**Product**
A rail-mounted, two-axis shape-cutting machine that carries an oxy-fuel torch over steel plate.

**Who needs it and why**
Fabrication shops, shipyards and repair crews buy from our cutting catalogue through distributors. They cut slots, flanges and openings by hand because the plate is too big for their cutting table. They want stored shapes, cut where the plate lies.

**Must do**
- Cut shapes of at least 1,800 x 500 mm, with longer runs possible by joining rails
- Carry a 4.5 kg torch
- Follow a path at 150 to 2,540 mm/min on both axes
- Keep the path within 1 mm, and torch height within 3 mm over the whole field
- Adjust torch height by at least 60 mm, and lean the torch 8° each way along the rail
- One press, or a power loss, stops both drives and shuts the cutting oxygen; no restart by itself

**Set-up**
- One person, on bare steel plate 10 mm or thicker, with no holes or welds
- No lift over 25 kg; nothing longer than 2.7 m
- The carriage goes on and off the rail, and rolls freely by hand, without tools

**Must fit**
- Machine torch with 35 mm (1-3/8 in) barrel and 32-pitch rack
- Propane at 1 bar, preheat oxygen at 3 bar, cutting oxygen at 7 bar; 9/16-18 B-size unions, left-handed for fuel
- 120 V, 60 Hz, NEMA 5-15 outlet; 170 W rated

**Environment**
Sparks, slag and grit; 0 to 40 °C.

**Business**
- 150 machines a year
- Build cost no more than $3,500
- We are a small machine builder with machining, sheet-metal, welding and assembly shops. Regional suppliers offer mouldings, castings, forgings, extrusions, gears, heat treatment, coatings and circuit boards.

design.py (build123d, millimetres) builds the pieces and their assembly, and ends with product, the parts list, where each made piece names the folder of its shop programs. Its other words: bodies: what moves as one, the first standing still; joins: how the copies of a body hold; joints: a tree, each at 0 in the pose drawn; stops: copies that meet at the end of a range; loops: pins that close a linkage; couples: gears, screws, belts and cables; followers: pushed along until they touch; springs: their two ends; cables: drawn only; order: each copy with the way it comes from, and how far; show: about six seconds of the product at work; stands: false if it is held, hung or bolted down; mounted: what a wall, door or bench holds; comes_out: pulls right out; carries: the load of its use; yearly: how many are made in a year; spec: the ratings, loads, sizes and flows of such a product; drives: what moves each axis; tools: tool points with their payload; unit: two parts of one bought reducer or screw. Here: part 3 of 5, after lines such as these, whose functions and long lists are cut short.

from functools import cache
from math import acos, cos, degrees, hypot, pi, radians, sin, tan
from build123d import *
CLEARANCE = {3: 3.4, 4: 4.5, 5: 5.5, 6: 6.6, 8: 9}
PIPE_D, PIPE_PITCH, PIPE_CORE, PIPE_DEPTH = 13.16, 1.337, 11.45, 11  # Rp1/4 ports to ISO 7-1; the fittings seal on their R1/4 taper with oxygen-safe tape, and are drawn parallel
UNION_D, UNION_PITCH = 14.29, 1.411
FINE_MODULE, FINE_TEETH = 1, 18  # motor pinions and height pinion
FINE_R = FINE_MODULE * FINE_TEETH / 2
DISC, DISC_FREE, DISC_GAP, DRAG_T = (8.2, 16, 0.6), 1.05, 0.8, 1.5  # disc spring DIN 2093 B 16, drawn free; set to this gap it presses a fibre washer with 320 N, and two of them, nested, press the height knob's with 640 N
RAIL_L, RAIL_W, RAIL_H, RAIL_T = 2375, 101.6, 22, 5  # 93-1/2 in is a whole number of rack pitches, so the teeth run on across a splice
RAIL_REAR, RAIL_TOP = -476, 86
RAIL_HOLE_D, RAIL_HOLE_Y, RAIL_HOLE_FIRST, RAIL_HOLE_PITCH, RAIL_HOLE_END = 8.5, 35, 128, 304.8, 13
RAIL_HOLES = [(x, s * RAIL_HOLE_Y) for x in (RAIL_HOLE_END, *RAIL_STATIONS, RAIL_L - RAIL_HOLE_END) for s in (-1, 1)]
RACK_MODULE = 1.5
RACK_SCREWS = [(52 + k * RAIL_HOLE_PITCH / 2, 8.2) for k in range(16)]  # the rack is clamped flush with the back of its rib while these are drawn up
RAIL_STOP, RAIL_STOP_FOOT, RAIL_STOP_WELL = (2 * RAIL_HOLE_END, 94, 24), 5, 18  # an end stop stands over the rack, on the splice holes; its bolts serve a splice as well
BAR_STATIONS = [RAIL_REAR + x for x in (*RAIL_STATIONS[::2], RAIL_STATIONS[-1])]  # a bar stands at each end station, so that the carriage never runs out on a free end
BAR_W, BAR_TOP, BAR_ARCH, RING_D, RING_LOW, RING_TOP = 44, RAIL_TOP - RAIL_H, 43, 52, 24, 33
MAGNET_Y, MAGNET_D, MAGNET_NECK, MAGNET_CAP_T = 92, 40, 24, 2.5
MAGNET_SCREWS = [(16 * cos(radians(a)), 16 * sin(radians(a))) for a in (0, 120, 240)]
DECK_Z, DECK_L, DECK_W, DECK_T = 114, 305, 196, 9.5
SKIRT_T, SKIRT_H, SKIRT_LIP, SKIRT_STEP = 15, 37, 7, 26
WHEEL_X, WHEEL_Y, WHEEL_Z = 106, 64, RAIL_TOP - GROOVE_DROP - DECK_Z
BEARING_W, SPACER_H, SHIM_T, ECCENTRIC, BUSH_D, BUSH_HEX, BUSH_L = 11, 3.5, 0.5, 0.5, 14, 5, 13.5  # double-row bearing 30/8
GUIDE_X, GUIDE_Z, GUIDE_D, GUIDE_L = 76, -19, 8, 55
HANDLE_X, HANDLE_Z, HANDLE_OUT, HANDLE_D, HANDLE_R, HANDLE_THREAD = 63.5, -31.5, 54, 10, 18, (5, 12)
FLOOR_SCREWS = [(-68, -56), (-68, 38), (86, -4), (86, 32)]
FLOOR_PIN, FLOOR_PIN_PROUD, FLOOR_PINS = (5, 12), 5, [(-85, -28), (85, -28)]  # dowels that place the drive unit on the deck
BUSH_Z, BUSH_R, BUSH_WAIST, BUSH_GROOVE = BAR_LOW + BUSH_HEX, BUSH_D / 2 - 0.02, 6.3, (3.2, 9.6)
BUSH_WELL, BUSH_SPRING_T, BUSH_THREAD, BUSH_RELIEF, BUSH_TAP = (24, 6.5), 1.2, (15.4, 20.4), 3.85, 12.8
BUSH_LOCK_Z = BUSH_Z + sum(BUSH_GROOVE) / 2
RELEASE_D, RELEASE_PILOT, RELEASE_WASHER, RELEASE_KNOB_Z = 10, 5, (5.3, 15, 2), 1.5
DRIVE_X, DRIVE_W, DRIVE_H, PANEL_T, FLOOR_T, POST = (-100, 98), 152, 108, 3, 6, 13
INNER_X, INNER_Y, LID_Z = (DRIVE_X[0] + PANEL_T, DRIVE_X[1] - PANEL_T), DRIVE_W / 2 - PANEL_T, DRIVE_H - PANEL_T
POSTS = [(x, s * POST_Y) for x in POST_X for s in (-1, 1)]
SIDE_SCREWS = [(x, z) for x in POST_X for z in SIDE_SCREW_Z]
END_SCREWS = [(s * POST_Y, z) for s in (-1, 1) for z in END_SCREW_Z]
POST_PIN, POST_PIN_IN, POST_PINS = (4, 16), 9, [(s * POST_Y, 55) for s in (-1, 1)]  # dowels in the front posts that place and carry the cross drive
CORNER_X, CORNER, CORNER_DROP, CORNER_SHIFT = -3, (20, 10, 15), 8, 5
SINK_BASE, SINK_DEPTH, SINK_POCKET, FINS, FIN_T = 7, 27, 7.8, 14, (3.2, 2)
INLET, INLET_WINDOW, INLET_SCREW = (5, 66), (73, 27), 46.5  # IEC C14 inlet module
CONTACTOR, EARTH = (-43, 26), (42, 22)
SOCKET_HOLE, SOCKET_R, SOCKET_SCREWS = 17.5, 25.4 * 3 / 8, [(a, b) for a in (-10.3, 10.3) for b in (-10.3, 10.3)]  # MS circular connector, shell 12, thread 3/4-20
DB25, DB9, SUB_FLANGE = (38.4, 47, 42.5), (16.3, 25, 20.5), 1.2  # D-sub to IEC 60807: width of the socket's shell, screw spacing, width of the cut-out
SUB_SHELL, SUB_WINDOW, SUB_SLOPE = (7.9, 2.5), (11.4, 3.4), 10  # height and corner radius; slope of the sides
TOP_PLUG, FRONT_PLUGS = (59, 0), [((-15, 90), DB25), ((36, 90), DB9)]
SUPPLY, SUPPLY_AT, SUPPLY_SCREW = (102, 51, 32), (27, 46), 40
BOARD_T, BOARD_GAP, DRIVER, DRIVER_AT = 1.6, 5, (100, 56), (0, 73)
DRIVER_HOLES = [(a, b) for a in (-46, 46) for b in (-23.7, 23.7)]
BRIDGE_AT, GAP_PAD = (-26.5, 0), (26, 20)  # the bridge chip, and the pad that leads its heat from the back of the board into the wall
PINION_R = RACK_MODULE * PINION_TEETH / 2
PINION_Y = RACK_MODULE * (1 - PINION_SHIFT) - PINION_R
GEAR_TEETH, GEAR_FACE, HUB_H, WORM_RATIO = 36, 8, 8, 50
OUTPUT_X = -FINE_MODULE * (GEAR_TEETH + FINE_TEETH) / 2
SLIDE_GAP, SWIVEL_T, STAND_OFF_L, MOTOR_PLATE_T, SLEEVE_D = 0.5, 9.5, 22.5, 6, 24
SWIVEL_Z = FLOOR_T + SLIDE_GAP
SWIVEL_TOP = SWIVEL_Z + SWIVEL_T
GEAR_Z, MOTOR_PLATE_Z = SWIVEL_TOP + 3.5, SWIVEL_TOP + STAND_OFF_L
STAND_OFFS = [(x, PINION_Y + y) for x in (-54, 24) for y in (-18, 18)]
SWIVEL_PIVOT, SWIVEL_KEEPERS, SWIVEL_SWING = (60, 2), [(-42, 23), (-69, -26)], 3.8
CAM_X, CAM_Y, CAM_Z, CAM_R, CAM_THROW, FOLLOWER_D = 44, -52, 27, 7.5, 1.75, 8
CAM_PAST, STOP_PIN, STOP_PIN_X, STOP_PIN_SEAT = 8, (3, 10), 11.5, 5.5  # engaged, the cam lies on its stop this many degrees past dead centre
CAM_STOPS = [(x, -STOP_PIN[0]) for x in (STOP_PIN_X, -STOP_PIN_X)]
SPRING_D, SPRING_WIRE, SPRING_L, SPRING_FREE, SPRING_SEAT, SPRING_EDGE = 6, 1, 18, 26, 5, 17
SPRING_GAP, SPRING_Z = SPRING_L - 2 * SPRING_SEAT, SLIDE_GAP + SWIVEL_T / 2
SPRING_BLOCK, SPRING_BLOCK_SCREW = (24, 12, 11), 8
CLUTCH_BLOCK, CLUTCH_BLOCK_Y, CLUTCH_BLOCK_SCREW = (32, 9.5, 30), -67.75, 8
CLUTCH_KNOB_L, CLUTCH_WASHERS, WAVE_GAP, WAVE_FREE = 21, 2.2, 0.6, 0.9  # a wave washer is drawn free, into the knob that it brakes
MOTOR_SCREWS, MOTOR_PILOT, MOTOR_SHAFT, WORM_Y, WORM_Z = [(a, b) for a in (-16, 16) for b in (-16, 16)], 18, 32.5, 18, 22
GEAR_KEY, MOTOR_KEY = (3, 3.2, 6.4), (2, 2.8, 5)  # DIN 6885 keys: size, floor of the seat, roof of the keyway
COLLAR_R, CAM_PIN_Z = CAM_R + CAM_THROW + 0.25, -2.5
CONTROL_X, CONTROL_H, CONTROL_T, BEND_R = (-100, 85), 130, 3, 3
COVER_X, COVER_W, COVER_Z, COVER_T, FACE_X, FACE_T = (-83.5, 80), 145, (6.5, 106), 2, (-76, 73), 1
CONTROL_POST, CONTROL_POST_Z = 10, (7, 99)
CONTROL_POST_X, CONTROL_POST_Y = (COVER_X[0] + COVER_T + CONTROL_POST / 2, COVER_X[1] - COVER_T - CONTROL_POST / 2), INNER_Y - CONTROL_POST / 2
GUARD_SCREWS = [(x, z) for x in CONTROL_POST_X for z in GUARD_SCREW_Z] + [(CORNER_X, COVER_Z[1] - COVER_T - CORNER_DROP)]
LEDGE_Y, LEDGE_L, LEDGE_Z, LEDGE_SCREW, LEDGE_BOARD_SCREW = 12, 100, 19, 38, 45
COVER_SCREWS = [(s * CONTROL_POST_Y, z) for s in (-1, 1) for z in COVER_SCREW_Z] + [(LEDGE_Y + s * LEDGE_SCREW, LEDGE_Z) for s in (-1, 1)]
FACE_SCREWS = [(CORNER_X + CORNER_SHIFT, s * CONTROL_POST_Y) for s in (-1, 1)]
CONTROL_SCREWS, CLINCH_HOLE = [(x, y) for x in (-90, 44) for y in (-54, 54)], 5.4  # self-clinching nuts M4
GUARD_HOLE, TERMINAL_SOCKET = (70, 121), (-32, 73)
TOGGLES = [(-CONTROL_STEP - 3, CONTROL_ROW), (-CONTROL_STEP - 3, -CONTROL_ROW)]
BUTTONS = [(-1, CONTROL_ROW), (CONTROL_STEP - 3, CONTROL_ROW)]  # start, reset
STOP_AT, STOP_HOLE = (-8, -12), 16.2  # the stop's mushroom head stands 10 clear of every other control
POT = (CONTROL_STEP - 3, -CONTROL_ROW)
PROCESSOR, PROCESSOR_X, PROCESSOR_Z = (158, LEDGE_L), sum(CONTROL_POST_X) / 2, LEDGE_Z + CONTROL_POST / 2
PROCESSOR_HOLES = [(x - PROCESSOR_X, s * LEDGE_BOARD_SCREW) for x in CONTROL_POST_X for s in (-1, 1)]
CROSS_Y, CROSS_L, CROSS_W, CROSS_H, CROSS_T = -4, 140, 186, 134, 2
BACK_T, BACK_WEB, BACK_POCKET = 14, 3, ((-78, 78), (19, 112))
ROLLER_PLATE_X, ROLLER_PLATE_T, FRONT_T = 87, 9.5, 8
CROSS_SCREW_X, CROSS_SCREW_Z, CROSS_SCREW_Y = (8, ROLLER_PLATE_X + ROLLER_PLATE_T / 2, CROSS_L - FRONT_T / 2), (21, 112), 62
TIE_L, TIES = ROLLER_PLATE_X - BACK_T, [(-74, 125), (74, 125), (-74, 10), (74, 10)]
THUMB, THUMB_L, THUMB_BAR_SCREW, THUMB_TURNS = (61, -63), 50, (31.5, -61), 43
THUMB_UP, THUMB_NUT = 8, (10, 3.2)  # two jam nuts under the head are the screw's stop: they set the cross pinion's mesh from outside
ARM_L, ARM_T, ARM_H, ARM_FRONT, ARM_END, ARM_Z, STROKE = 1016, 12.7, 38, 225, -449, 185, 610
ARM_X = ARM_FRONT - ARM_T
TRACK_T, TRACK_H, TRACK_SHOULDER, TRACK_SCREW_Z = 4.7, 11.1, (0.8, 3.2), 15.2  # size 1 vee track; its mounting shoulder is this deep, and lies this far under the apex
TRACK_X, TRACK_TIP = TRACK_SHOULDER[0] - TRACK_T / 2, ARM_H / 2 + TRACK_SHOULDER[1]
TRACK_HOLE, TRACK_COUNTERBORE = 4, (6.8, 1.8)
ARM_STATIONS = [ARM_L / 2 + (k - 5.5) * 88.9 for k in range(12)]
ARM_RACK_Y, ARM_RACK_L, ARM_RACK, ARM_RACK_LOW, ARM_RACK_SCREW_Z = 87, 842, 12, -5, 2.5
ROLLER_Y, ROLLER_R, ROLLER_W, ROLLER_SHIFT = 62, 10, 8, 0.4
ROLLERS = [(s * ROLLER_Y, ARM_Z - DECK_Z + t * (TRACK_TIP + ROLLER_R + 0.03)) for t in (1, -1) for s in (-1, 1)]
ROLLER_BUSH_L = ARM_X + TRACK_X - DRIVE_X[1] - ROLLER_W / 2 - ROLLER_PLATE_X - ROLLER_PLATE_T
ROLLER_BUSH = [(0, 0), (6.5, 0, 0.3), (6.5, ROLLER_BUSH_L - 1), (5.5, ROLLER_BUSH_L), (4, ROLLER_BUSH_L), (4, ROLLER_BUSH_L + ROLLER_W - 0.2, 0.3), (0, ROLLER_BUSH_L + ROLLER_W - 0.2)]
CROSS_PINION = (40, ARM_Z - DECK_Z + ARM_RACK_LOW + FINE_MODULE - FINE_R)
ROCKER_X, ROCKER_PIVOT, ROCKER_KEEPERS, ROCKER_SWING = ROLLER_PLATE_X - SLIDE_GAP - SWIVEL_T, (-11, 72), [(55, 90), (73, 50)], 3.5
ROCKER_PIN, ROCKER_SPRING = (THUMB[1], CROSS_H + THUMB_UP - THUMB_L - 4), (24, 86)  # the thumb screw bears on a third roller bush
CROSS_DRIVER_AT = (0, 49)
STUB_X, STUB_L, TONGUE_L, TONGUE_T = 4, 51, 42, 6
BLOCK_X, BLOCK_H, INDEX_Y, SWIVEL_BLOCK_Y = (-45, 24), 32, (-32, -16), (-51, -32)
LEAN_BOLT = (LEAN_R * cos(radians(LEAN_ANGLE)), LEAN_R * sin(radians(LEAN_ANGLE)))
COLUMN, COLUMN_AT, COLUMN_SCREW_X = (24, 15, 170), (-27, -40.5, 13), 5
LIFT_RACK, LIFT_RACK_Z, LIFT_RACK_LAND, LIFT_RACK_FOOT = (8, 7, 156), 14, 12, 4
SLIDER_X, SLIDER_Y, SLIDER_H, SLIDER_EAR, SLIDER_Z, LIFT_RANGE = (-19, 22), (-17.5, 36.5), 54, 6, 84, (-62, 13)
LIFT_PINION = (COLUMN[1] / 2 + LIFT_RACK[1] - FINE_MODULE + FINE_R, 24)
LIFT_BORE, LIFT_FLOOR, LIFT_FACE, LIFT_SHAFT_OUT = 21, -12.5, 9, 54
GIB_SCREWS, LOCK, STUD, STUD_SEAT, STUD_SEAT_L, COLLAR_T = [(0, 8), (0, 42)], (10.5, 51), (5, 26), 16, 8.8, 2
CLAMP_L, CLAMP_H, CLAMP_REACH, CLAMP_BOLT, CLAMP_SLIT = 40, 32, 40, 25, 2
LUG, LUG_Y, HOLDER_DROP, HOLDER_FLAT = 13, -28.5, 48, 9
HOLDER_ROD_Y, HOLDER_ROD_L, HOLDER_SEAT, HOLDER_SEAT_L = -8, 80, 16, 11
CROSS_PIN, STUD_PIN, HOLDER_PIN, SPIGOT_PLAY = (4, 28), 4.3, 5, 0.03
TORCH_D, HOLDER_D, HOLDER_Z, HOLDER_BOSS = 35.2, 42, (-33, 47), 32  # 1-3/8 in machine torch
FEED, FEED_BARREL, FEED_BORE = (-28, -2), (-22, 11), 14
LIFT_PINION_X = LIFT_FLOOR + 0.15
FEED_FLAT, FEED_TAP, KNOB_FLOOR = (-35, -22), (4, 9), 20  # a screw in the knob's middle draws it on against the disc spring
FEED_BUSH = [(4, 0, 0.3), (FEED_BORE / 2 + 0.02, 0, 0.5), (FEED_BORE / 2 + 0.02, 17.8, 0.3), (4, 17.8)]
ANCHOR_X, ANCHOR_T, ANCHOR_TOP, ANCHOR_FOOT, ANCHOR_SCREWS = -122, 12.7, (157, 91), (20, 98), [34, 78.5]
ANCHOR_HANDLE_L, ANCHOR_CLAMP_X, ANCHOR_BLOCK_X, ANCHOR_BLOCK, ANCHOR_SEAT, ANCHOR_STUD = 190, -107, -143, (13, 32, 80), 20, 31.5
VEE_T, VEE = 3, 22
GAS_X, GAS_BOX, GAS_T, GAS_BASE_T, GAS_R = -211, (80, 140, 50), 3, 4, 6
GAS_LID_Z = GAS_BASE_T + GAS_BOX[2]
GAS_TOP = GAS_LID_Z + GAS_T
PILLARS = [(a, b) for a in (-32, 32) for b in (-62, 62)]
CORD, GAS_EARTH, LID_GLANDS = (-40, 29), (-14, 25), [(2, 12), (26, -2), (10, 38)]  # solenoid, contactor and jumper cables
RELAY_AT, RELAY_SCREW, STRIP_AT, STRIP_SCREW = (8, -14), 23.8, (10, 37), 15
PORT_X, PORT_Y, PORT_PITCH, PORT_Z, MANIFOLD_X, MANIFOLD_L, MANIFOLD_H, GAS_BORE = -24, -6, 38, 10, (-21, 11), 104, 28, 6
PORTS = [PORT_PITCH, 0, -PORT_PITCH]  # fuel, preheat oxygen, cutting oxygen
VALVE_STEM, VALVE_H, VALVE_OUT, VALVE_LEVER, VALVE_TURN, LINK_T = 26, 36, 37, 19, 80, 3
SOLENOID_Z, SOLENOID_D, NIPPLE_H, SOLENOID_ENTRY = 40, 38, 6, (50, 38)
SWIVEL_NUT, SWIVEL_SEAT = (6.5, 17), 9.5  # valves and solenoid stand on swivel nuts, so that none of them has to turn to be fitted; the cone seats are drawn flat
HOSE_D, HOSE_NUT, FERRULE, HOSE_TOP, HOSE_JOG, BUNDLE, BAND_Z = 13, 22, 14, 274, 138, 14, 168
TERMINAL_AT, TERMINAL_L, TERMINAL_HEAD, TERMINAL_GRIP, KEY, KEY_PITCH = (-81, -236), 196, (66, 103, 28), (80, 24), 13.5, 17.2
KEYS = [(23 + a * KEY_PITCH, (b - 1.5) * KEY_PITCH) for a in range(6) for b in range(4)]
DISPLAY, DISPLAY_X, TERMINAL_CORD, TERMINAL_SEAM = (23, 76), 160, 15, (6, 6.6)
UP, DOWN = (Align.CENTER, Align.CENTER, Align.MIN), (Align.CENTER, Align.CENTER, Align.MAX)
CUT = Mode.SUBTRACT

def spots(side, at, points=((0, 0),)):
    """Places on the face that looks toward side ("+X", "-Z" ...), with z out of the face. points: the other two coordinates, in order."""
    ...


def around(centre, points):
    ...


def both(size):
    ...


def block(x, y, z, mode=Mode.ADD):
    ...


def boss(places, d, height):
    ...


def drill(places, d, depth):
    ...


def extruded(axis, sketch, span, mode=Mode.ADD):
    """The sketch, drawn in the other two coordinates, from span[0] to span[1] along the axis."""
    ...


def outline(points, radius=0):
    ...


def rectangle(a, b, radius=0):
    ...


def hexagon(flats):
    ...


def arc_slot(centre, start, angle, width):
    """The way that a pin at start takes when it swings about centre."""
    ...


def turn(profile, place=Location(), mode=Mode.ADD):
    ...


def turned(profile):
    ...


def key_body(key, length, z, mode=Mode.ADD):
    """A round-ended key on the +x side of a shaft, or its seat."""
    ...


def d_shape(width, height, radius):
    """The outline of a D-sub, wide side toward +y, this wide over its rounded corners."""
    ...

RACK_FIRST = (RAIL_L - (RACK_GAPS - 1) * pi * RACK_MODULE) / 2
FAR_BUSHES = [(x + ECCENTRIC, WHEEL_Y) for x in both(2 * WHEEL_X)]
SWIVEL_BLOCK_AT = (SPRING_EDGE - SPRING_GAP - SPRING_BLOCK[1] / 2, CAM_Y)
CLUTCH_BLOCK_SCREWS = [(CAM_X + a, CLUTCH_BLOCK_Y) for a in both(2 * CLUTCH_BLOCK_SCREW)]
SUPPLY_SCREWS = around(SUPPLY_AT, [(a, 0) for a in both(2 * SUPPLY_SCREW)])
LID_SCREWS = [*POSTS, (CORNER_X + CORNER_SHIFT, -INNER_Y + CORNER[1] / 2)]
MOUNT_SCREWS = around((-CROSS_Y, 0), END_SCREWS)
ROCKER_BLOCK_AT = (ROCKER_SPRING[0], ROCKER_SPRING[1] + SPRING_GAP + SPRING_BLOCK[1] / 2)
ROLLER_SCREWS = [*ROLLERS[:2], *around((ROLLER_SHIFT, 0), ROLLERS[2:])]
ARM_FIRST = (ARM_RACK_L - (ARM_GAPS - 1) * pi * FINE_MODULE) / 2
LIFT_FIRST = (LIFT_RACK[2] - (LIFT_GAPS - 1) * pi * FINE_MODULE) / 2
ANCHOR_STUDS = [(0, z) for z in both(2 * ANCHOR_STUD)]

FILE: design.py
def make_vee_track():
    with BuildPart() as p:
        low = TRACK_TIP - TRACK_H
        web = [(-TRACK_T / 2, low), (-TRACK_X, low), (-TRACK_X, ARM_H / 2), (TRACK_T / 2, ARM_H / 2)]
        extruded("Y", outline([*web, (TRACK_T / 2, TRACK_TIP - TRACK_T / 2), (0.3, TRACK_TIP - 0.3), (-0.3, TRACK_TIP - 0.3), (-TRACK_T / 2, TRACK_TIP - TRACK_T / 2)]), both(ARM_L))
        holes = spots("-X", -TRACK_T / 2, [(y - ARM_L / 2, TRACK_SCREW_Z) for y in ARM_STATIONS])
        drill(holes, TRACK_HOLE, TRACK_T)
        drill(holes, *TRACK_COUNTERBORE)
    return p.part


def star(lobes, d, scoop, waist):
    """The outline of a star knob: a disc less a scoop of radius scoop between each two lobes, down to waist."""
    with BuildSketch(mode=Mode.PRIVATE) as s:
        Circle(d / 2)
        with PolarLocations(waist + scoop, lobes, 180 / lobes):
            Circle(scoop, mode=CUT)
        fillet(s.vertices(), 1.5)
    return s.sketch


def star_knob(sketch, hub, neck, height, bore, depth, set_screw=False):
    with BuildPart() as p:
        extruded("Z", sketch, (neck, height))
        chamfer(p.edges().group_by(Axis.Z)[-1], 1)
        boss(spots("+Z", 0), hub, neck)
        drill(spots("-Z", 0), bore, depth)
        if set_screw:
            drill(spots("+X", hub / 2, [(0, 5)]), 4, hub / 2)
    return p.part


def make_magnet_knob():
    return star_knob(star(6, 37, 14, 15), 14, 11, 21, 6, 12)


def make_release_knob():
    return star_knob(star(4, 46, 15, 9.5), 16, 9, 19, 8, 15, True)


def make_hand_knob():
    with BuildPart() as p:
        add(star_knob(star(5, 57, 13, 15), 26, 12, 24, 8, 16, True))
        drill(spots("+Z", 24), CLEARANCE[4], 24)
        drill(spots("+Z", 24), 8.5, 24 - KNOB_FLOOR)
    return p.part


def make_clamp_knob():
    return star_knob(star(4, 54, 19, 12.5), 22, 7, 20, 8, 20)


def ratchet_lever(hub, height, length, size, stud):
    """An adjustable clamping lever with its handle toward +x; tapped, or with a stud of that length."""
    with BuildPart() as p:
        turn([(0, 0), (hub / 2 - 1, 0), (hub / 2, height - 9), (hub / 2, height, 1.2), (0, height)])
        rise = height + 0.2 * length
        extruded("Y", outline([(0, height - 9), (length - 16, rise - 9), (length - 14, rise - 11), (length, rise - 8), (length, rise - 1), (0, height - 1.5)], 0.9), both(0.6 * hub))
        turn([(0.27 * hub, height - 2), (0.33 * hub, height - 2), (0.33 * hub, height + 3), (0.27 * hub, height + 3)], mode=CUT)  # round the head of its ratchet screw
        extruded("Z", hexagon(0.22 * hub), (height - 2, height + 3), CUT)
        if stud:
            boss(spots("-Z", 0), size, stud)
        else:
            drill(spots("-Z", 0), size, 16)
    return p.part


def make_thumb_screw():
    return turned([(0, -THUMB_L), (3, -THUMB_L, 0.6), (3, 0), (7.5, 0, 0.4), (7.5, 3, 0.6), (0, 3)])


def make_magnet():
    with BuildPart() as p:
        turn([(0, 0), (MAGNET_D / 2, 0, 0.5), (MAGNET_D / 2, RING_LOW), (MAGNET_NECK / 2 - 0.1, RING_LOW), (MAGNET_NECK / 2 - 0.1, RING_TOP - 0.5, 0.5), (5, RING_TOP - 0.5), (5, 39), (3, 39), (3, 49), (0, 49)])
        for s in (-1, 1):
            block(both(MAGNET_D), (s * 17.5, s * MAGNET_D), (0, RING_LOW), CUT)
        drill(spots("+Z", RING_LOW, MAGNET_SCREWS), 3, 10)
    return p.part


# ---- Gearmotor with brake and encoder; it stands on z = 0, with its shaft down and its motor toward -x
WORM = Plane((0, WORM_Y, WORM_Z), x_dir=(0, 1, 0), z_dir=(-1, 0, 0)).location
GEARHEAD_END, STATOR_END, BRAKE_END, ENCODER_END = 21, 83, 101, 112


def on_worm(profile):
    with BuildPart() as p:
        turn(profile, WORM)
    return p.part


def housing(start, end, d, room, span, bore):
    with BuildPart() as p:
        turn([(0, start), (d / 2, start), (d / 2, end, 1), (0, end)], WORM)
        turn([(0, start), (3.02, start), (3.02, span[0]), (room / 2, span[0]), (room / 2, span[1]), (3.02, span[1]), (3.02, bore), (0, bore)], WORM, CUT)
    return p.part


def make_gearhead():
    with BuildPart() as p:
        extruded("Z", rectangle((-GEARHEAD_END, 23), (-22, 39), 4), (0, 43))
        boss(spots("-Z", 0), MOTOR_PILOT - 0.04, 3)
        turn([(0, -3), (4.02, -3), (4.02, 16.9), (13.5, 16.9), (13.5, 27.1), (4.02, 27.1), (4.02, 37), (0, 37)], mode=CUT)
        turn([(0, -19), (3.02, -19), (3.02, -10.1), (5.6, -10.1), (5.6, 10.1), (3.02, 10.1), (3.02, GEARHEAD_END), (0, GEARHEAD_END)], WORM, CUT)
        drill(spots("-Z", 0, MOTOR_SCREWS), 4, 13)
    return p.part


def make_gearhead_output():
    with BuildPart() as p:
        turn([(0, -MOTOR_SHAFT), (3.99, -MOTOR_SHAFT, 0.5), (3.99, 17), (12.8, 17), (12.8, 27), (4, 27), (4, 36), (0, 36)])
        key_body(MOTOR_KEY, 18, 11 - MOTOR_SHAFT)
    return p.part


def make_motor_stator():
    return housing(GEARHEAD_END, STATOR_END, 42, 28, (27, 77), STATOR_END)


def make_motor_rotor():
    return on_worm([(0, -18), (3, -18), (3, -10), (5, -10), (5, 10), (3, 10), (3, 30), (13.5, 30), (13.5, 66), (6, 66), (6, 75), (3, 75), (3, 108), (0, 108)])


def make_brake():
    return housing(STATOR_END, BRAKE_END, 40, 32, (86, 89.2), BRAKE_END)


def make_brake_disc():
    return on_worm([(3, 86.1), (15, 86.1), (15, 89.1), (3, 89.1)])


def make_encoder():
    return housing(BRAKE_END, ENCODER_END, 30, 26, (103.5, 107), 109)


def make_encoder_disc():
    return on_worm([(3, 104.5), (12, 104.5), (12, 106), (3, 106)])


# ---- Electric parts; those on a panel stand on z = 0 with their body below
def make_power_supply():
    with BuildPart() as p:
        block((12 - SUPPLY[0] / 2, SUPPLY[0] / 2), both(SUPPLY[1]), (0, SUPPLY[2]))
        block(both(SUPPLY[0]), both(SUPPLY[1]), (0, 18))
        drill(spots("-Z", 0, [(a, 0) for a in both(2 * SUPPLY_SCREW)]), 3, 6)
    return p.part


def make_gap_pad():
    with BuildPart() as p:
        block(*map(both, GAP_PAD), (0, BOARD_GAP + 0.5))  # drawn free, into the board that squeezes it
    return p.part


def make_mains_inlet():
    with BuildPart() as p:
        extruded("Z", outline([(-38, -16), (38, -16), (53, -4), (53, 4), (38, 16), (-38, 16), (-53, 4), (-53, -4)], 3), (0, 3))
        extruded("Z", rectangle(both(INLET_WINDOW[0] - 0.6), both(INLET_WINDOW[1] - 0.6), 2), (-26, 0))
        extruded("Z", rectangle((9, 33), both(16), 2), (-12, 3), CUT)
        block((-11, 3), both(22), (3, 4))  # fuse drawer
        extruded("X", outline([(-9, 3), (9, 3), (9, 7.5), (0, 5), (-9, 4.5)]), (-31, -18))  # main switch
        drill(spots("+Z", 3, [(a, 0) for a in both(2 * INLET_SCREW)]), CLEARANCE[3], 3)
    return p.part


def make_inlet_plug():
    with BuildPart() as p:
        extruded("Z", rectangle(both(24.04), both(16.04), 2), (-12, 4))
        extruded("Z", rectangle(both(30), both(21), 3), (4, 22))
        turn([(0, 22), (8, 22), (6, 38), (0, 38)])
        for z in (25, 29, 33):  # ribs of the cord guard
            turn([(5, z), (9, z), (9, z + 1.5), (5, z + 1.5)], mode=CUT)
        block(both(10), (10.5, 14), (6, 20))  # latch
    return p.part


CONTACTOR_INSERT, TERMINAL_INSERT = (4, 1.6, 0), (6, 1, 150)  # contacts, their diameter, and the angle of the key: neither plug enters the other's socket


def contacts(insert, play, mode):
    count, d, key = insert
    with Locations((0, 0, 14)):
        with PolarLocations(4.5, count, 45):
            Cylinder(d / 2 + play, 5 + play, align=DOWN, mode=mode)
        with PolarLocations(7.3, 1, key):
            Box(1.6 + 2 * play, 2 + 2 * play, 7 + play, align=DOWN, mode=mode)


def make_round_socket(insert):
    with BuildPart() as p:
        extruded("Z", rectangle(both(27), both(27), 3), (0, 2))
        turn([(0, -12), (8.5, -12), (8.5, 2), (SOCKET_R, 2), (SOCKET_R, 14), (0, 14)])
        drill(spots("+Z", 2, SOCKET_SCREWS), CLEARANCE[3], 2)
        contacts(insert, 0.1, CUT)
    return p.part


COUPLING = [(0, 14), (SOCKET_R, 14), (SOCKET_R, 5), (13, 5, 0.8), (13, 20, 0.8), (10, 20)]


def make_terminal_plug():
    with BuildPart() as p:
        turn([*COUPLING, (10, 34), (8, 36), (8, 45), (5, 45), (4.5, 56), (0, 56)])
        extruded("Z", rectangle(both(11), both(27), 2), (37, 45))
        contacts(TERMINAL_INSERT, 0, Mode.ADD)
    return p.part


def make_elbow_plug():
    with BuildPart() as p:
        turn([*COUPLING, (10, 25), (0, 25)])
        with BuildSketch(Plane.XY.offset(25)):
            Circle(10)
        revolve(axis=Axis((0, -13, 25), (1, 0, 0)), revolution_arc=90)
        turn([(0, 0), (10, 0), (10, 5), (12, 5), (12, 14), (8, 14), (8, 22), (0, 22)], spots("-Y", -13, [(0, 38)])[0])
        block(both(28), (-35, -28), (33, 43))
        contacts(CONTACTOR_INSERT, 0, Mode.ADD)
    return p.part


def d_sub(shell, plug):
    """A D-sub on the inside of its panel: the shell passes down through the panel."""
    with BuildPart() as p:
        extruded("Z", rectangle(both(shell[1] + 6.5), both(12.5), 1), (0, SUB_FLANGE))
        extruded("Z", rectangle(both(shell[0]), both(10), 2), (SUB_FLANGE, 8))
        grown = lambda by: d_shape(shell[0] + 2 * by, SUB_SHELL[0] + 2 * by, SUB_SHELL[1] + by)
        extruded("Z", grown(0.65 * plug), (-5.5, 0))
        if plug:
            extruded("Z", grown(0.25), (-5.5, 0), CUT)
        drill(spots("+Z", SUB_FLANGE, [(a, 0) for a in both(shell[1])]), 3.2, SUB_FLANGE)
    return p.part


def make_toggle():
    with BuildPart() as p:
        block(both(26), both(16), (-22, -3))
        turn([(0, -3), (6, -3), (6, 5), (2, 5), (2, 16), (0, 16)])
    return p.part


def make_toggle_boot():
    with BuildPart() as p:
        turn([(6, 0), (9.5, 0), (9.5, 3, 0.6), (7.2, 6), (4.5, 8), (3.6, 11), (3.6, 16.5), (0, 16.5), (0, 16), (2, 16), (2, 5), (6, 5)])
        with Locations((0, 0, 16.5)):
            Sphere(3.6, arc_size1=0, align=UP)
    return p.part


def make_button():
    return turned([(0, -18), (5, -18), (5, -11), (6, -11), (6, 0), (7.8, 0), (7.8, 2.5, 0.6), (5, 2.5), (5, -2), (0, -2)])


def make_button_cap():
    return turned([(0, -2), (5, -2), (5, 3.8, 1), (0, 3.8)])


def make_stop_button():
    return turned([(0, -30), (7, -30), (7, -14), (8, -14), (8, 0), (11, 0), (11, 3), (6, 3), (6, 10), (0, 10)])


def make_stop_cap():
    return turned([(0, 10), (14, 10), (20, 13), (20, 17), (16, 21), (0, 22)])


def make_potentiometer():
    return turned([(0, -16), (12, -16), (12, -3), (5, -3), (5, 5), (3, 5), (3, 17, 0.5), (0, 17)])


def make_speed_knob():
    with BuildPart() as p:
        turn([(10.5, 0.8), (18, 0.8), (18, 2.5), (12.5, 6), (12.5, 24, 1), (0, 24), (0, 17), (3, 17), (3, 6), (10.5, 6)])
        with Locations((0, 0, 7)):
            with PolarLocations(15, 8):
                Cylinder(4, 20, align=UP, mode=CUT)
        drill(spots("+X", 12.5, [(0, 11)]), 3, 12.5)
        turn([(8.5, 23), (9.2, 23), (9.2, 24), (8.5, 24)], mode=CUT)  # seam of the cap
    return p.part


@cache
def make_gland(size, bore):
    with BuildPart() as p:
        r = size / 2
        turn([(0, -8), (r, -8), (r, 8), (r + 1.4, 8), (r + 1.4, size + 6), (r - 1, size + 9.5), (0, size + 9.5)])
        for span in ((0, 4.5), (8, size)):  # body and cap nut
            extruded("Z", hexagon(size + 3), span)
        drill(spots("-Z", -8), bore, 50)
    return p.part


def make_mains_cord():
    """The cord with its NEMA 5-15 plug, along z from the outer face of the box. Its 3 m are drawn as a short length"""
    with BuildPart() as p:
        turn([(0, -10), (4, -10), (4, 52), (6, 54), (6.5, 66), (0, 66)])
        extruded("Y", outline([(-7, 66), (7, 66), (13, 80), (13, 104), (-13, 104), (-13, 80)], 2), both(20))
        for x in both(12.7):
            block((x - 0.75, x + 0.75), (-0.2, 6.2), (104, 120))
        boss(spots("+Z", 104, [(0, -6)]), 4.8, 20)
    return p.part


def make_relay():
    with BuildPart() as p:
        block(both(44), both(58), (0, 4))
        block(both(44), both(38), (4, 23))
        drill(spots("+Z", 4, [(0, a) for a in both(2 * RELAY_SCREW)]), CLEARANCE[4], 4)
    return p.part

def make_terminal_strip():
    with BuildPart() as p:
        block(both(20), both(38), (0, 4))
        block(both(20), both(22), (4, 15))
        drill(spots("+Z", 4, [(0, a) for a in both(2 * STRIP_SCREW)]), CLEARANCE[3], 4)
    return p.part


def make_terminal_case():
    with BuildPart() as p:
        neck, (head, wide, high), (grip, low) = TERMINAL_L - TERMINAL_HEAD[0], TERMINAL_HEAD, TERMINAL_GRIP
        half = [(0, grip / 2), (neck - 20, grip / 2), (neck - 2, wide / 2), (TERMINAL_L, wide / 2)]
        extruded("Z", outline([*half, *((x, -y) for x, y in half[::-1])], 5), (0, high))
        extruded("Y", outline([(-1, low), (neck - 9, low), (neck + 1, high + 1), (-1, high + 1)]), both(wide + 2), CUT)
        chamfer(p.edges().group_by(Axis.Z)[0], 1.5)
        plan = outline([*half, *((x, -y) for x, y in half[::-1])], 5)
        extruded("Z", plan - offset(plan, -0.6, mode=Mode.PRIVATE), TERMINAL_SEAM, CUT)
        extruded("Z", rectangle((KEYS[0][0] - 12, KEYS[-1][0] + 10), (KEYS[0][1] - 10, KEYS[-1][1] + 10), 2), (low - 0.6, low), CUT)
        extruded("Z", Pos(DISPLAY_X, 0) * rectangle(both(DISPLAY[0] + 12), both(DISPLAY[1] + 9), 1), (high - 1, high), CUT)
        extruded("Z", Pos(DISPLAY_X, 0) * rectangle(*map(both, DISPLAY)), (high - 3, high), CUT)
        block((KEYS[0][0] - 8.5, KEYS[-1][0] + 8.5), (KEYS[0][1] - 8.5, KEYS[-1][1] + 8.5), (low - 4, low - 2), CUT)
        with Locations(*spots("+Z", low, KEYS)):
            Box(KEY + 0.6, KEY + 0.6, 2, align=DOWN, mode=CUT)
        turn([(0, 0), (4.5, 0), (3.5, 3), (0, 3)], spots("-X", 0, [(TERMINAL_CORD, low / 2)])[0])
    return p.part


def make_keypad():
    with BuildPart() as p:
        block((KEYS[0][0] - 8.5, KEYS[-1][0] + 8.5), (KEYS[0][1] - 8.5, KEYS[-1][1] + 8.5), (-4, -2))
        with BuildSketch(Plane.XY.offset(-2)):
            with Locations(*KEYS):
                RectangleRounded(KEY, KEY, 2)
        extrude(amount=2.6)
    return p.part


def make_display():
    with BuildPart() as p:
        block(*map(both, DISPLAY), (-3, -1.2))
    return p.part


# ---- Gas fittings; each stands on the face that it is screwed into
PIPE_IN = 8.5  # an R1/4 taper, a turn or two past hand tight
NUT_ON = SWIVEL_NUT[1] - SWIVEL_SEAT  # how far a union nut is screwed on


def make_inlet_fitting():
    with BuildPart() as p:
        barbs = [q for z in (40, 45, 50) for q in ((3.5, z), (4.2, z + 0.1))]
        turn([(0, -PIPE_IN), (PIPE_D / 2, -PIPE_IN), (PIPE_D / 2, 10), (UNION_D / 2, 10), (UNION_D / 2, 30), (8, 30), (6, 33), (3.5, 33), *barbs, (3.3, 56), (0, 56)])
        extruded("Z", hexagon(17), (3, 10))
        extruded("Z", hexagon(17.5), (15, 30))
        drill(spots("-Z", -PIPE_IN), 4.8, 70)
    return p.part


SWIVEL_NECK, SWIVEL_LIP = 9, SWIVEL_NUT[0] + 1.5


def make_pipe_nipple():
    with BuildPart() as p:
        turn([(0, -PIPE_IN), (PIPE_D / 2, -PIPE_IN), (PIPE_D / 2, 1), (SWIVEL_NECK / 2, 1), (SWIVEL_NECK / 2, SWIVEL_LIP), (6.2, SWIVEL_LIP), (6.2, SWIVEL_SEAT), (0, SWIVEL_SEAT)])
        extruded("Z", hexagon(17), (1, NIPPLE_H))
        drill(spots("-Z", -PIPE_IN), GAS_BORE, 50)
    return p.part


def make_swivel_nut():
    with BuildPart() as p:
        extruded("Z", hexagon(17.5), SWIVEL_NUT)
        drill(spots("+Z", SWIVEL_NUT[1]), UNION_D, SWIVEL_NUT[1] - SWIVEL_LIP)
        drill(spots("+Z", SWIVEL_NUT[1]), SWIVEL_NECK + 0.2, SWIVEL_NUT[1])
    return p.part


def make_hose_adapter():
    with BuildPart() as p:
        turn([(0, -PIPE_IN), (PIPE_D / 2, -PIPE_IN), (PIPE_D / 2, 0), (UNION_D / 2, 0), (UNION_D / 2, NIPPLE_H + NUT_ON), (0, NIPPLE_H + NUT_ON)])
        extruded("Z", hexagon(17), (0, NIPPLE_H - 1))
        drill(spots("-Z", -PIPE_IN), GAS_BORE, 50)
    return p.part


STEM = spots("-X", 0, [(0, VALVE_STEM)])[0]


def make_ball_valve():
    with BuildPart() as p:
        boss(spots("+Z", SWIVEL_SEAT), UNION_D, VALVE_H + NUT_ON - SWIVEL_SEAT)
        extruded("Z", hexagon(19), (SWIVEL_NUT[1] + 0.5, VALVE_H - 1.5))
        boss([STEM], 16, 20)
        extruded("X", Pos(0, VALVE_STEM) * hexagon(16.5), (-26, -20))  # packing nut
        boss([STEM], 14, VALVE_OUT - 3.2)
        turn([(0, -6.1), (6.05, -6.1), (6.05, 6.1), (3.02, 6.1), (3.02, VALVE_OUT), (0, VALVE_OUT)], STEM, CUT)
        drill(spots("-Z", 0), GAS_BORE - 1, 70)
        extruded("X", arc_slot((0, VALVE_STEM), (0, VALVE_STEM + 5), -VALVE_TURN, 2.04), (-VALVE_OUT, 6 - VALVE_OUT), CUT)
    return p.part


def make_valve_lever():
    with BuildPart() as p:
        turn([(0, -6), (6, -6), (6, 6), (3, 6), (3, VALVE_OUT - 1), (0, VALVE_OUT - 1)], STEM)
        drill(spots("-Z", 0), GAS_BORE - 1, 70)
        extruded("X", rectangle(both(12), (VALVE_STEM - 6, VALVE_STEM + VALVE_LEVER + 6), 4), (-VALVE_OUT, 3 - VALVE_OUT))
        boss(spots("+X", 3 - VALVE_OUT, [(0, VALVE_STEM + 5)]), 2, 2.5)
        drill(spots("-X", -VALVE_OUT, [(0, VALVE_STEM + VALVE_LEVER)]), 3, 3)
    return p.part


def make_link_screw():
    with BuildPart() as p:
        shoulder = LINK_T + 0.3
        turn([(0, -3), (1.5, -3, 0.3), (1.5, 0), (2, 0), (2, shoulder), (3.8, shoulder), (3.8, shoulder + 2.2, 0.8), (0, shoulder + 2.2)])
        extruded("Z", hexagon(2.5), (shoulder + 0.7, shoulder + 2.2), CUT)
    return p.part


SOLENOID_PORT = SOLENOID_D / 2 - 2


def make_solenoid():
    with BuildPart() as p:
        turn([(0, -15), (SOLENOID_D / 2, -15, 1.5), (SOLENOID_D / 2, 22), (0, 22)], spots("+X", 0)[0])
        extruded("X", rectangle(both(35), both(35), 4), (22, 66))
        extruded("X", rectangle(both(24), both(24), 3), (66, 78))
        entry, top = SOLENOID_ENTRY
        boss(spots("+Z", 17, [(entry, 0)]), 25, top - 17)
        drill(spots("+Z", top, [(entry, 0)]), 16, 12)
        drill(spots("-X", -15, [(a, -a) for a in both(16)]), 3.3, 4)
        ports = spots("+Z", SOLENOID_D / 2) + spots("-Z", -SOLENOID_D / 2)
        drill(ports, 21, 2)
        drill(ports, PIPE_D, 2 + PIPE_DEPTH)
        drill(ports[:1], GAS_BORE, SOLENOID_D)
    return p.part


def make_hose_nut():
    with BuildPart() as p:
        extruded("Z", hexagon(17.5), (0, HOSE_NUT - 4))
        turn([(0, HOSE_NUT - 4), (8.5, HOSE_NUT - 4), (7, HOSE_NUT), (0, HOSE_NUT)])
        drill(spots("-Z", 0), UNION_D, NUT_ON)
        drill(spots("-Z", 0), GAS_BORE, HOSE_NUT)
    return p.part


def make_hose(low, jog):
    """A hose that rises from height low above the manifold, and steps aside by jog into the bundle. It ends short of the torch"""
    with BuildPart() as p:
        with BuildLine(Plane.YZ) as path:
            bend = [(0, HOSE_JOG - 14 - low), (jog, HOSE_JOG + 14 - low)] if jog else []
            FilletPolyline((0, 0), *bend, (jog, HOSE_TOP - low), radius=22) if jog else Line((0, 0), (0, HOSE_TOP - low))
        with BuildSketch():
            Circle(HOSE_D / 2)
            Circle(GAS_BORE / 2, mode=CUT)
        sweep(path=path.line)
    return p.part


def make_hose_band():
    with BuildPart() as p:
        with BuildSketch():
            SlotCenterToCenter(2 * BUNDLE, HOSE_D + 1.6, rotation=90)
            SlotCenterToCenter(2 * BUNDLE, HOSE_D, rotation=90, mode=CUT)
        extrude(amount=20)
    return p.part


# ---- Where everything stands
def on(frame, side, at, points=((0, 0),)):
    return [frame * place for place in spots(side, at, points)]


def up(places, z, angle=0):
    return [place * Pos(0, 0, z) * Rot(0, 0, angle) for place in places]


def set_screw(place, z, tip, length):
    """A set screw on the +x side of place, with its tip at radius tip."""
    return on(place, "+X", tip + length, [(0, z)])


def mesh_angle(facing, gap, module, radius):
    """The turn that sets a pinion's tooth into a rack's gap, which lies clockwise from facing by gap."""
    return facing - degrees(gap % (pi * module) / radius)


FLIP = Rot(180, 0, 0)
RAIL, DECK, CONTROL = Pos(RAIL_REAR, 0, RAIL_TOP), Pos(0, 0, DECK_Z), Pos(0, 0, DECK_Z + DRIVE_H)
CROSS, ARM, GAS, TERMINAL = DECK * Pos(DRIVE_X[1], CROSS_Y, 0), Pos(ARM_X, ARM_END, ARM_Z), DECK * Pos(GAS_X, 0, 0), Pos(*TERMINAL_AT, 0)
TORCH = ARM * Pos(STUB_X, 0, 0)
COLUMN_FOOT = TORCH * Pos(*COLUMN_AT)
SLIDER = COLUMN_FOOT * Pos(0, 0, SLIDER_Z)
CLAMP = SLIDER * Pos(STUD[0], SLIDER_Y[0] - COLLAR_T, STUD[1])
HOLDER = CLAMP * Pos(0, HOLDER_ROD_Y - HOLDER_ROD_L - HOLDER_BOSS, -HOLDER_DROP)
ANCHOR_CLAMP = DECK * Pos(ANCHOR_CLAMP_X, *ANCHOR_TOP) * Rot(0, 0, 90)
ANCHOR = DECK * Pos(ANCHOR_BLOCK_X, ANCHOR_TOP[0], ANCHOR_TOP[1] + CLAMP_H)
MANIFOLD = GAS * Pos(PORT_X, PORT_Y, GAS_TOP)
OUTLETS = on(MANIFOLD, "+Z", MANIFOLD_H, [(0, y) for y in PORTS])
SOLENOID = OUTLETS[2] * Pos(0, 0, SOLENOID_Z)
NUT_Z = [VALVE_H, VALVE_H, SOLENOID_Z + SOLENOID_PORT + NIPPLE_H]
UNIONS = [place * Pos(0, 0, z) for place, z in zip(OUTLETS, NUT_Z)]
LINK = OUTLETS[1] * Pos(-VALVE_OUT - 0.1, 0, VALVE_STEM + VALVE_LEVER)
MAGNETS = [Pos(x, y, 0) for x in BAR_STATIONS for y in both(2 * MAGNET_Y)]
WHEELS = on(DECK, "+Z", WHEEL_Z, [(x, y) for y in both(2 * WHEEL_Y) for x in both(2 * WHEEL_X)])
RELEASE = on(DECK, "-Y", -DECK_W / 2, [(0, GUIDE_Z)])[0]
CAM = on(DECK, "-Y", CLUTCH_BLOCK_Y + CLUTCH_BLOCK[1] / 2, [(CAM_X, CAM_Z)])[0]
CAM_OUT = on(DECK, "-Y", -DRIVE_W / 2, [(CAM_X, CAM_Z)])
SLEEVE_AT = DECK * Pos(0, PINION_Y, SWIVEL_TOP)
PINION_TURN = mesh_angle(90, RAIL_REAR + RACK_FIRST, RACK_MODULE, PINION_R)
OUTPUT_TURN = (180 - PINION_TURN) * GEAR_TEETH / FINE_TEETH + 180 / FINE_TEETH + 240
CROSS_TURN = mesh_angle(90, ARM_END + ARM_RACK_Y + ARM_FIRST - CROSS_Y - CROSS_PINION[0], FINE_MODULE, FINE_R)
LIFT_TURN = mesh_angle(180, LIFT_RACK_Z + LIFT_FIRST - SLIDER_Z - LIFT_PINION[1], FINE_MODULE, FINE_R)
GEAR = DECK * Pos(0, PINION_Y, GEAR_Z) * Rot(0, 0, PINION_TURN)
MOTORS = [DECK * Pos(OUTPUT_X, PINION_Y, MOTOR_PLATE_Z + MOTOR_PLATE_T) * Rot(0, 0, 180), *on(CROSS, "-X", ROCKER_X, [CROSS_PINION])]
MOTOR_PINIONS = [DECK * Pos(OUTPUT_X, PINION_Y, GEAR_Z) * Rot(0, 0, OUTPUT_TURN), *up(on(CROSS, "+X", ROCKER_X + MOTOR_SHAFT - HUB_H - GEAR_FACE, [CROSS_PINION]), 0, CROSS_TURN)]
PIVOTS = on(DECK, "+Z", FLOOR_T, [SWIVEL_PIVOT, *SWIVEL_KEEPERS]) + on(CROSS, "-X", ROLLER_PLATE_X, [ROCKER_PIVOT, *ROCKER_KEEPERS])
SPRING_BLOCKS = [DECK * Pos(*SWIVEL_BLOCK_AT, FLOOR_T), *up(on(CROSS, "-X", ROLLER_PLATE_X, [ROCKER_BLOCK_AT]), 0, 90)]
DRIVERS = on(DECK, "-Y", INNER_Y, [DRIVER_AT]) + on(CROSS, "+X", BACK_WEB, [CROSS_DRIVER_AT])
DRIVER_SPACERS = [q for place in DRIVERS for q in on(place, "+Z", 0, DRIVER_HOLES)]
PROCESSOR_AT = CONTROL * Pos(PROCESSOR_X, LEDGE_Y, PROCESSOR_Z)
INLET_AT = on(DECK, "-X", DRIVE_X[0], [INLET])[0]
INLET_PLUG = INLET_AT * Pos(21, 0, 0)
SOCKETS = on(DECK, "-X", DRIVE_X[0], [CONTACTOR]) + on(CONTROL, "-X", COVER_X[0], [TERMINAL_SOCKET])
WIDE_SOCKETS = up(on(DECK, "-Z", LID_Z, [TOP_PLUG]), 0, 90) + on(DECK, "-X", INNER_X[1], [FRONT_PLUGS[0][0]])
WIDE_PLUGS = up(on(CONTROL, "+Z", CONTROL_T, [TOP_PLUG]), 0, 90) + up(on(DECK, "+X", DRIVE_X[1] + BACK_WEB, [FRONT_PLUGS[0][0]]), 0, 180)
NARROW_SOCKET, NARROW_PLUG = on(DECK, "-X", INNER_X[1], [FRONT_PLUGS[1][0]])[0], on(DECK, "+X", DRIVE_X[1] + BACK_WEB, [FRONT_PLUGS[1][0]])[0] * Rot(0, 0, 180)
FACE = CONTROL * Pos(0, 0, COVER_Z[1] + FACE_T)
POT_AT, STOP_BUTTON_AT, BUTTONS_AT = FACE * Pos(*POT, 0), FACE * Pos(*STOP_AT, 0), on(FACE, "+Z", 0, BUTTONS)
ROLLER_SEATS = on(CROSS, "+X", ROLLER_PLATE_X + ROLLER_PLATE_T, ROLLERS)
ROLLER_WASHERS = up(on(CROSS, "+X", ROLLER_PLATE_X + ROLLER_PLATE_T, ROLLER_SCREWS), ROLLER_BUSH_L + ROLLER_W)
ROCKER_BUSH = on(CROSS, "-X", ROCKER_X, [ROCKER_PIN])
ROLLER_WASHERS += up(ROCKER_BUSH, ROLLER_BUSH[-1][1])
LEAN_BACK = on(TORCH, "+Y", INDEX_Y[1], [LEAN_BOLT])
LIFT = up(on(SLIDER, "+X", LIFT_PINION_X, [LIFT_PINION]), 0, LIFT_TURN)[0]
FEED_FACE = on(HOLDER, "-X", FEED_BARREL[0], [FEED])[0]
FEED_AT = on(HOLDER, "+X", FEED_BARREL[0] + FEED_BUSH[-1][1], [FEED])[0]
DRAGS = [*on(SLIDER, "+X", SLIDER_X[1], [LIFT_PINION]), FEED_FACE]
HAND_KNOBS = [LIFT * Pos(0, 0, 16 - LIFT_SHAFT_OUT) * FLIP, FEED_FACE * Pos(0, 0, DRAG_T + DISC_GAP)]
CLAMP_BOLTS = [place * Pos(CLAMP_BOLT, -CLAMP_L / 2, 0) for place in (CLAMP, ANCHOR_CLAMP)]
CORD_AT = on(GAS, "-X", -GAS_BOX[0] / 2, [CORD])[0]
EARTH_STUDS = on(DECK, "-X", DRIVE_X[0], [EARTH]) + on(GAS, "-Y", -GAS_BOX[1] / 2, [GAS_EARTH])
cover_sides = lambda x: on(CROSS, "-Y", -CROSS_W / 2, [(a, z) for a in x for z in CROSS_SCREW_Z]) + on(CROSS, "+Y", CROSS_W / 2, [(a, z) for a in x for z in CROSS_SCREW_Z])
plug_screws = lambda places, shell: [q for place in places for q in on(place, "+Z", SUB_FLANGE, [(a, 0) for a in both(shell[1])])]

# Pieces with several copies
PLACES = {
    "Splice bar": on(RAIL, "+Z", -RAIL_T, [(RAIL_L, y) for y in both(2 * RAIL_HOLE_Y)]),
    "Rail stop": on(RAIL, "+Z", 0, [(x, 0) for x in (RAIL_HOLE_END, RAIL_L - RAIL_HOLE_END)]), "Rail stop nut": on(RAIL, "-Z", -RAIL_T, RAIL_HOLES[:2]),
    "Magnet bar": [Pos(x, 0, 0) for x in BAR_STATIONS],
    "Magnet": MAGNETS, "Magnet cap": up(MAGNETS, RING_TOP), "Magnet knob": up(MAGNETS, 39, 15),
    "Guide pin": on(DECK, "-Y", -DECK_W / 2 + GUIDE_L - 0.5, [(x, GUIDE_Z) for x in both(2 * GUIDE_X)]),
    "Wheel": WHEELS, "Wheel circlip": up(WHEELS, BEARING_W / 2 + 0.02), "Wheel spacer": up(WHEELS, BEARING_W / 2),
    **dict.fromkeys(("Wheel bearing inner", "Wheel bearing outer", "Wheel axle"), up(WHEELS, -BEARING_W / 2)),
    **dict.fromkeys(("Eccentric bush", "Wheel shim"), on(DECK, "+Z", BUSH_Z, FAR_BUSHES)),
    "Bush spring": on(DECK, "+Z", -BUSH_WELL[1], FAR_BUSHES), "Bush nut": on(DECK, "+Z", BUSH_SPRING_T - BUSH_WELL[1], FAR_BUSHES),
    "Floor pin": on(DECK, "+Z", FLOOR_PIN_PROUD - FLOOR_PIN[1], FLOOR_PINS), "Post pin": on(DECK, "+X", INNER_X[1] - POST_PIN_IN, POST_PINS),
    "Drive post": on(DECK, "+Z", FLOOR_T, POSTS),
    "Corner block": [DECK * Pos(CORNER_X, -INNER_Y + CORNER[1] / 2, LID_Z), *on(CONTROL, "+Z", COVER_Z[1] - COVER_T, around((-CORNER_SHIFT, 0), FACE_SCREWS))],
    "Stand-off": on(DECK, "+Z", SWIVEL_TOP, STAND_OFFS),
    **dict.fromkeys(("Gearhead", "Motor stator", "Motor rotor", "Brake", "Brake disc", "Encoder", "Encoder disc"), MOTORS),
    "Gearhead output": up(MOTORS[:1], 0, OUTPUT_TURN - 180) + up(MOTORS[1:], 0, -CROSS_TURN),
    "Motor pinion": MOTOR_PINIONS, "Pivot screw": PIVOTS, "Slide washer": PIVOTS, "Spring block": SPRING_BLOCKS,
    "Clutch spring": [q for place in SPRING_BLOCKS for q in on(place, "+X", SPRING_BLOCK[1] / 2 - SPRING_SEAT, [(0, SPRING_Z)])],
    "Drag washer": DRAGS, "Drag spring": up(DRAGS, DRAG_T) + up(DRAGS[:1], DRAG_T + DISC[2]), "Thumb nut": [CROSS * Pos(*THUMB, CROSS_H + k * THUMB_NUT[1]) for k in range(2)],
    "Clutch stop pin": on(CAM, "-Z", STOP_PIN_SEAT, CAM_STOPS) + on(CAM, "+X", COLLAR_R - STOP_PIN_SEAT, [(0, CAM_PIN_Z)]),
    "Driver board": up(DRIVERS, BOARD_GAP), "Gap pad": [place * Pos(*BRIDGE_AT, 0) for place in DRIVERS], "Board spacer": DRIVER_SPACERS, "Board washer": up(DRIVER_SPACERS, BOARD_GAP + BOARD_T),
    "Signal socket": WIDE_SOCKETS, "Signal plug": WIDE_PLUGS,
    "Earth washer": [place * Pos(0, 0, -PANEL_T) * FLIP for place in EARTH_STUDS], "Earth nut": [place * Pos(0, 0, -PANEL_T - 0.5) * FLIP for place in EARTH_STUDS],
    "Lid nut": on(DECK, "-Z", LID_Z, CONTROL_SCREWS), "Socket nut": on(SOCKETS[1], "-Z", -COVER_T, SOCKET_SCREWS),
    "Control post": on(CONTROL, "+Z", CONTROL_POST_Z[0], [(x, y) for x in CONTROL_POST_X for y in both(2 * CONTROL_POST_Y)]),
    "Board ledge": on(CONTROL, "+Z", LEDGE_Z, [(x, LEDGE_Y) for x in CONTROL_POST_X]),
    **dict.fromkeys(("Jog toggle", "Toggle boot"), on(FACE, "+Z", 0, TOGGLES)),
    "Push button": BUTTONS_AT, "Button nut": on(FACE, "-Z", -COVER_T - FACE_T, BUTTONS),
    "Tie bar": on(CROSS, "+X", BACK_T, TIES[1:]),
    "Roller bush": ROLLER_SEATS[:2] + ROCKER_BUSH, "Roller eccentric": ROLLER_SEATS[2:], "Roller washer": ROLLER_WASHERS,
    **dict.fromkeys(("Roller", "Roller hub"), up(ROLLER_SEATS, ROLLER_BUSH_L)),
    "Vee track": [ARM * Pos(TRACK_X, ARM_L / 2, 0) * side for side in (Location(), FLIP)],
    "Cross pin": on(SLIDER, "+X", SLIDER_X[1] - CROSS_PIN[1], [(SLIDER_Y[0] + STUD_PIN, STUD[1])]) + on(HOLDER, "+X", -CROSS_PIN[1] / 2, [(HOLDER_BOSS - HOLDER_PIN, 0)]),
    "Hand knob": HAND_KNOBS, "Clamp knob": up(CLAMP_BOLTS, 1.5 * CLAMP_H),
    "Split clamp": [CLAMP * Pos(0, 0, CLAMP_H), ANCHOR_CLAMP, ANCHOR_CLAMP * Pos(0, 0, CLAMP_H)],
    "Wing nut": on(ANCHOR, "-X", -VEE_T, ANCHOR_STUDS),
    "Gas pillar": on(GAS, "+Z", GAS_BASE_T, PILLARS),
    "Lid gland": on(GAS, "+Z", GAS_TOP, LID_GLANDS), "Lid gland nut": on(GAS, "-Z", GAS_LID_Z, LID_GLANDS),
    "Inlet fitting": on(MANIFOLD, "-X", MANIFOLD_X[0], [(y, PORT_Z) for y in PORTS]),
    **dict.fromkeys(("Pipe nipple", "Swivel nut"), OUTLETS), **dict.fromkeys(("Ball valve", "Valve lever"), OUTLETS[:2]),
    "Hose adapter": on(SOLENOID, "+Z", SOLENOID_PORT) + on(SOLENOID, "-Z", -SOLENOID_PORT),
    "Link screw": on(LINK, "-X", 0.1, [(0, 0), (PORT_PITCH, 0)]),
    "Hose nut": UNIONS, "Hose ferrule": up(UNIONS, HOSE_NUT),
}

# Screws by their job: standard size, and the place of each head
# Set screws, pivot screws, wheel axles, link screws, the drag screw, the bush nuts and the screws of racks, tracks, rollers and gearmotors go in with medium threadlocker
SCREWS = {
    "Rack screw": ("ISO4762 M5x14", on(RAIL, "-Z", -RAIL_T, RACK_SCREWS)),
    "Rail bolt": ("ISO4017 M8x35", [Pos(x, y, RAIL_TOP) for x in BAR_STATIONS for y in both(2 * RAIL_HOLE_Y)]),
    "Splice bolt": ("ISO4017 M8x20", on(RAIL, "+Z", RAIL_STOP_FOOT, RAIL_HOLES[:2] + RAIL_HOLES[-2:])),
    "Magnet screw": ("ISO7380 M3x18", [q for place in MAGNETS for q in on(place, "+Z", RING_TOP + MAGNET_CAP_T, MAGNET_SCREWS)]),
    "Handle screw": ("ISO4762 M5x16", on(DECK, "+Y", SKIRT_LIP - DECK_W / 2, [(x, HANDLE_Z) for x in both(2 * HANDLE_X)])),
    "Release set screw": ("ISO4026 M4x5", set_screw(RELEASE, RELEASE_KNOB_Z + 5, 3.5, 5)),
    "Eccentric lock screw": ("ISO4026 M6x25", on(DECK, "+Y", WHEEL_Y + BUSH_WAIST + 25, [(x, BUSH_LOCK_Z) for x, _ in FAR_BUSHES])),
    "Floor screw": ("ISO4762 M6x14", on(DECK, "+Z", FLOOR_T, FLOOR_SCREWS)),
    "Post screw": ("ISO10642 M3x12", on(DECK, "-Z", 0, POSTS)),
    "Supply screw": ("ISO10642 M3x10", on(DECK, "-Z", 0, SUPPLY_SCREWS)),
    "Clutch block screw": ("ISO10642 M4x16", on(DECK, "-Z", 0, CLUTCH_BLOCK_SCREWS)),
    "Spring block screw": ("ISO4762 M4x16", [q for place in SPRING_BLOCKS for q in on(place, "+Z", SPRING_BLOCK[2], [(0, a) for a in both(2 * SPRING_BLOCK_SCREW)])]),
    "Swivel screw": ("ISO10642 M4x20", on(DECK, "-Z", SWIVEL_Z, STAND_OFFS)),
    "Motor plate screw": ("ISO10642 M4x16", on(DECK, "+Z", MOTOR_PLATE_Z + MOTOR_PLATE_T, STAND_OFFS)),
    "Travel motor screw": ("ISO10642 M4x16", on(MOTORS[0], "-Z", -MOTOR_PLATE_T, MOTOR_SCREWS)),
    "Cross motor screw": ("ISO10642 M4x20", on(MOTORS[1], "-Z", -SWIVEL_T, MOTOR_SCREWS)),
    "Gear set screw": ("ISO4026 M4x5", set_screw(GEAR * Rot(0, 0, 180), HUB_H / 2, 5, 5)),
    "Pinion set screw": ("ISO4026 M3x4", [q for place in up(MOTOR_PINIONS, 0, 180) for q in set_screw(place, HUB_H / 2, 4, 4)]),
    "Clutch set screw": ("ISO4026 M4x6", set_screw(CAM_OUT[0], CLUTCH_WASHERS + 9, 3.5, 6)),
    "Board screw": ("ISO4762 M3x12", up(PLACES["Board washer"], 0.5)),
    "Sink screw": ("ISO4762 M4x14", on(DECK, "+Y", INNER_Y + SINK_BASE - 1, SIDE_SCREWS)),
    "Side screw": ("ISO7380 M4x10", on(DECK, "-Y", -DRIVE_W / 2, SIDE_SCREWS)),
    "Corner screw": ("ISO7380 M3x10", on(DECK, "-Y", -DRIVE_W / 2, [(CORNER_X, LID_Z - CORNER_DROP)])),
    "Rear screw": ("ISO7380 M4x10", on(DECK, "-X", DRIVE_X[0], END_SCREWS)),
    "Inlet screw": ("ISO7380 M3x6", on(INLET_AT, "+Z", 3, [(a, 0) for a in both(2 * INLET_SCREW)])),
    "Socket screw": ("ISO7380 M3x5", on(SOCKETS[0], "+Z", 2, SOCKET_SCREWS)),
    "Terminal socket screw": ("ISO7380 M3x8", on(SOCKETS[1], "+Z", 2, SOCKET_SCREWS)),
    "Earth stud": ("ISO7380 M4x12", EARTH_STUDS),
    "Plug screw": ("ISO7380 M3x4", plug_screws(WIDE_SOCKETS + WIDE_PLUGS, DB25) + plug_screws([NARROW_SOCKET, NARROW_PLUG], DB9)),
    "Lid screw": ("ISO10642 M3x8", on(DECK, "+Z", DRIVE_H, LID_SCREWS)),
    "Control screw": ("ISO7380 M4x8", on(CONTROL, "+Z", CONTROL_T, CONTROL_SCREWS)),
    "Guard screw": ("ISO7380 M3x8", on(CONTROL, "-Y", -DRIVE_W / 2, GUARD_SCREWS) + on(CONTROL, "+Y", DRIVE_W / 2, GUARD_SCREWS)),

    "Control cover screw": ("ISO7380 M3x8", on(CONTROL, "-X", COVER_X[0], COVER_SCREWS) + on(CONTROL, "+X", COVER_X[1], COVER_SCREWS)),
    "Face screw": ("ISO7380 M3x8", on(FACE, "+Z", 0, FACE_SCREWS)),
    "Speed knob screw": ("ISO4026 M3x6", set_screw(POT_AT, 11, 3, 6)),
    "Processor screw": ("ISO4762 M3x8", on(PROCESSOR_AT, "+Z", BOARD_T, PROCESSOR_HOLES)),
    "Back tie screw": ("ISO10642 M5x25", on(CROSS, "-X", 0, TIES)),
    "Front tie screw": ("ISO4762 M5x20", on(CROSS, "+X", ROLLER_PLATE_X + ROLLER_PLATE_T, TIES)),
    "Mount screw": ("ISO4762 M4x16", on(CROSS, "+X", BACK_WEB, MOUNT_SCREWS)),
    "Roller screw": ("ISO4762 M5x30", up(ROLLER_WASHERS, 1)),
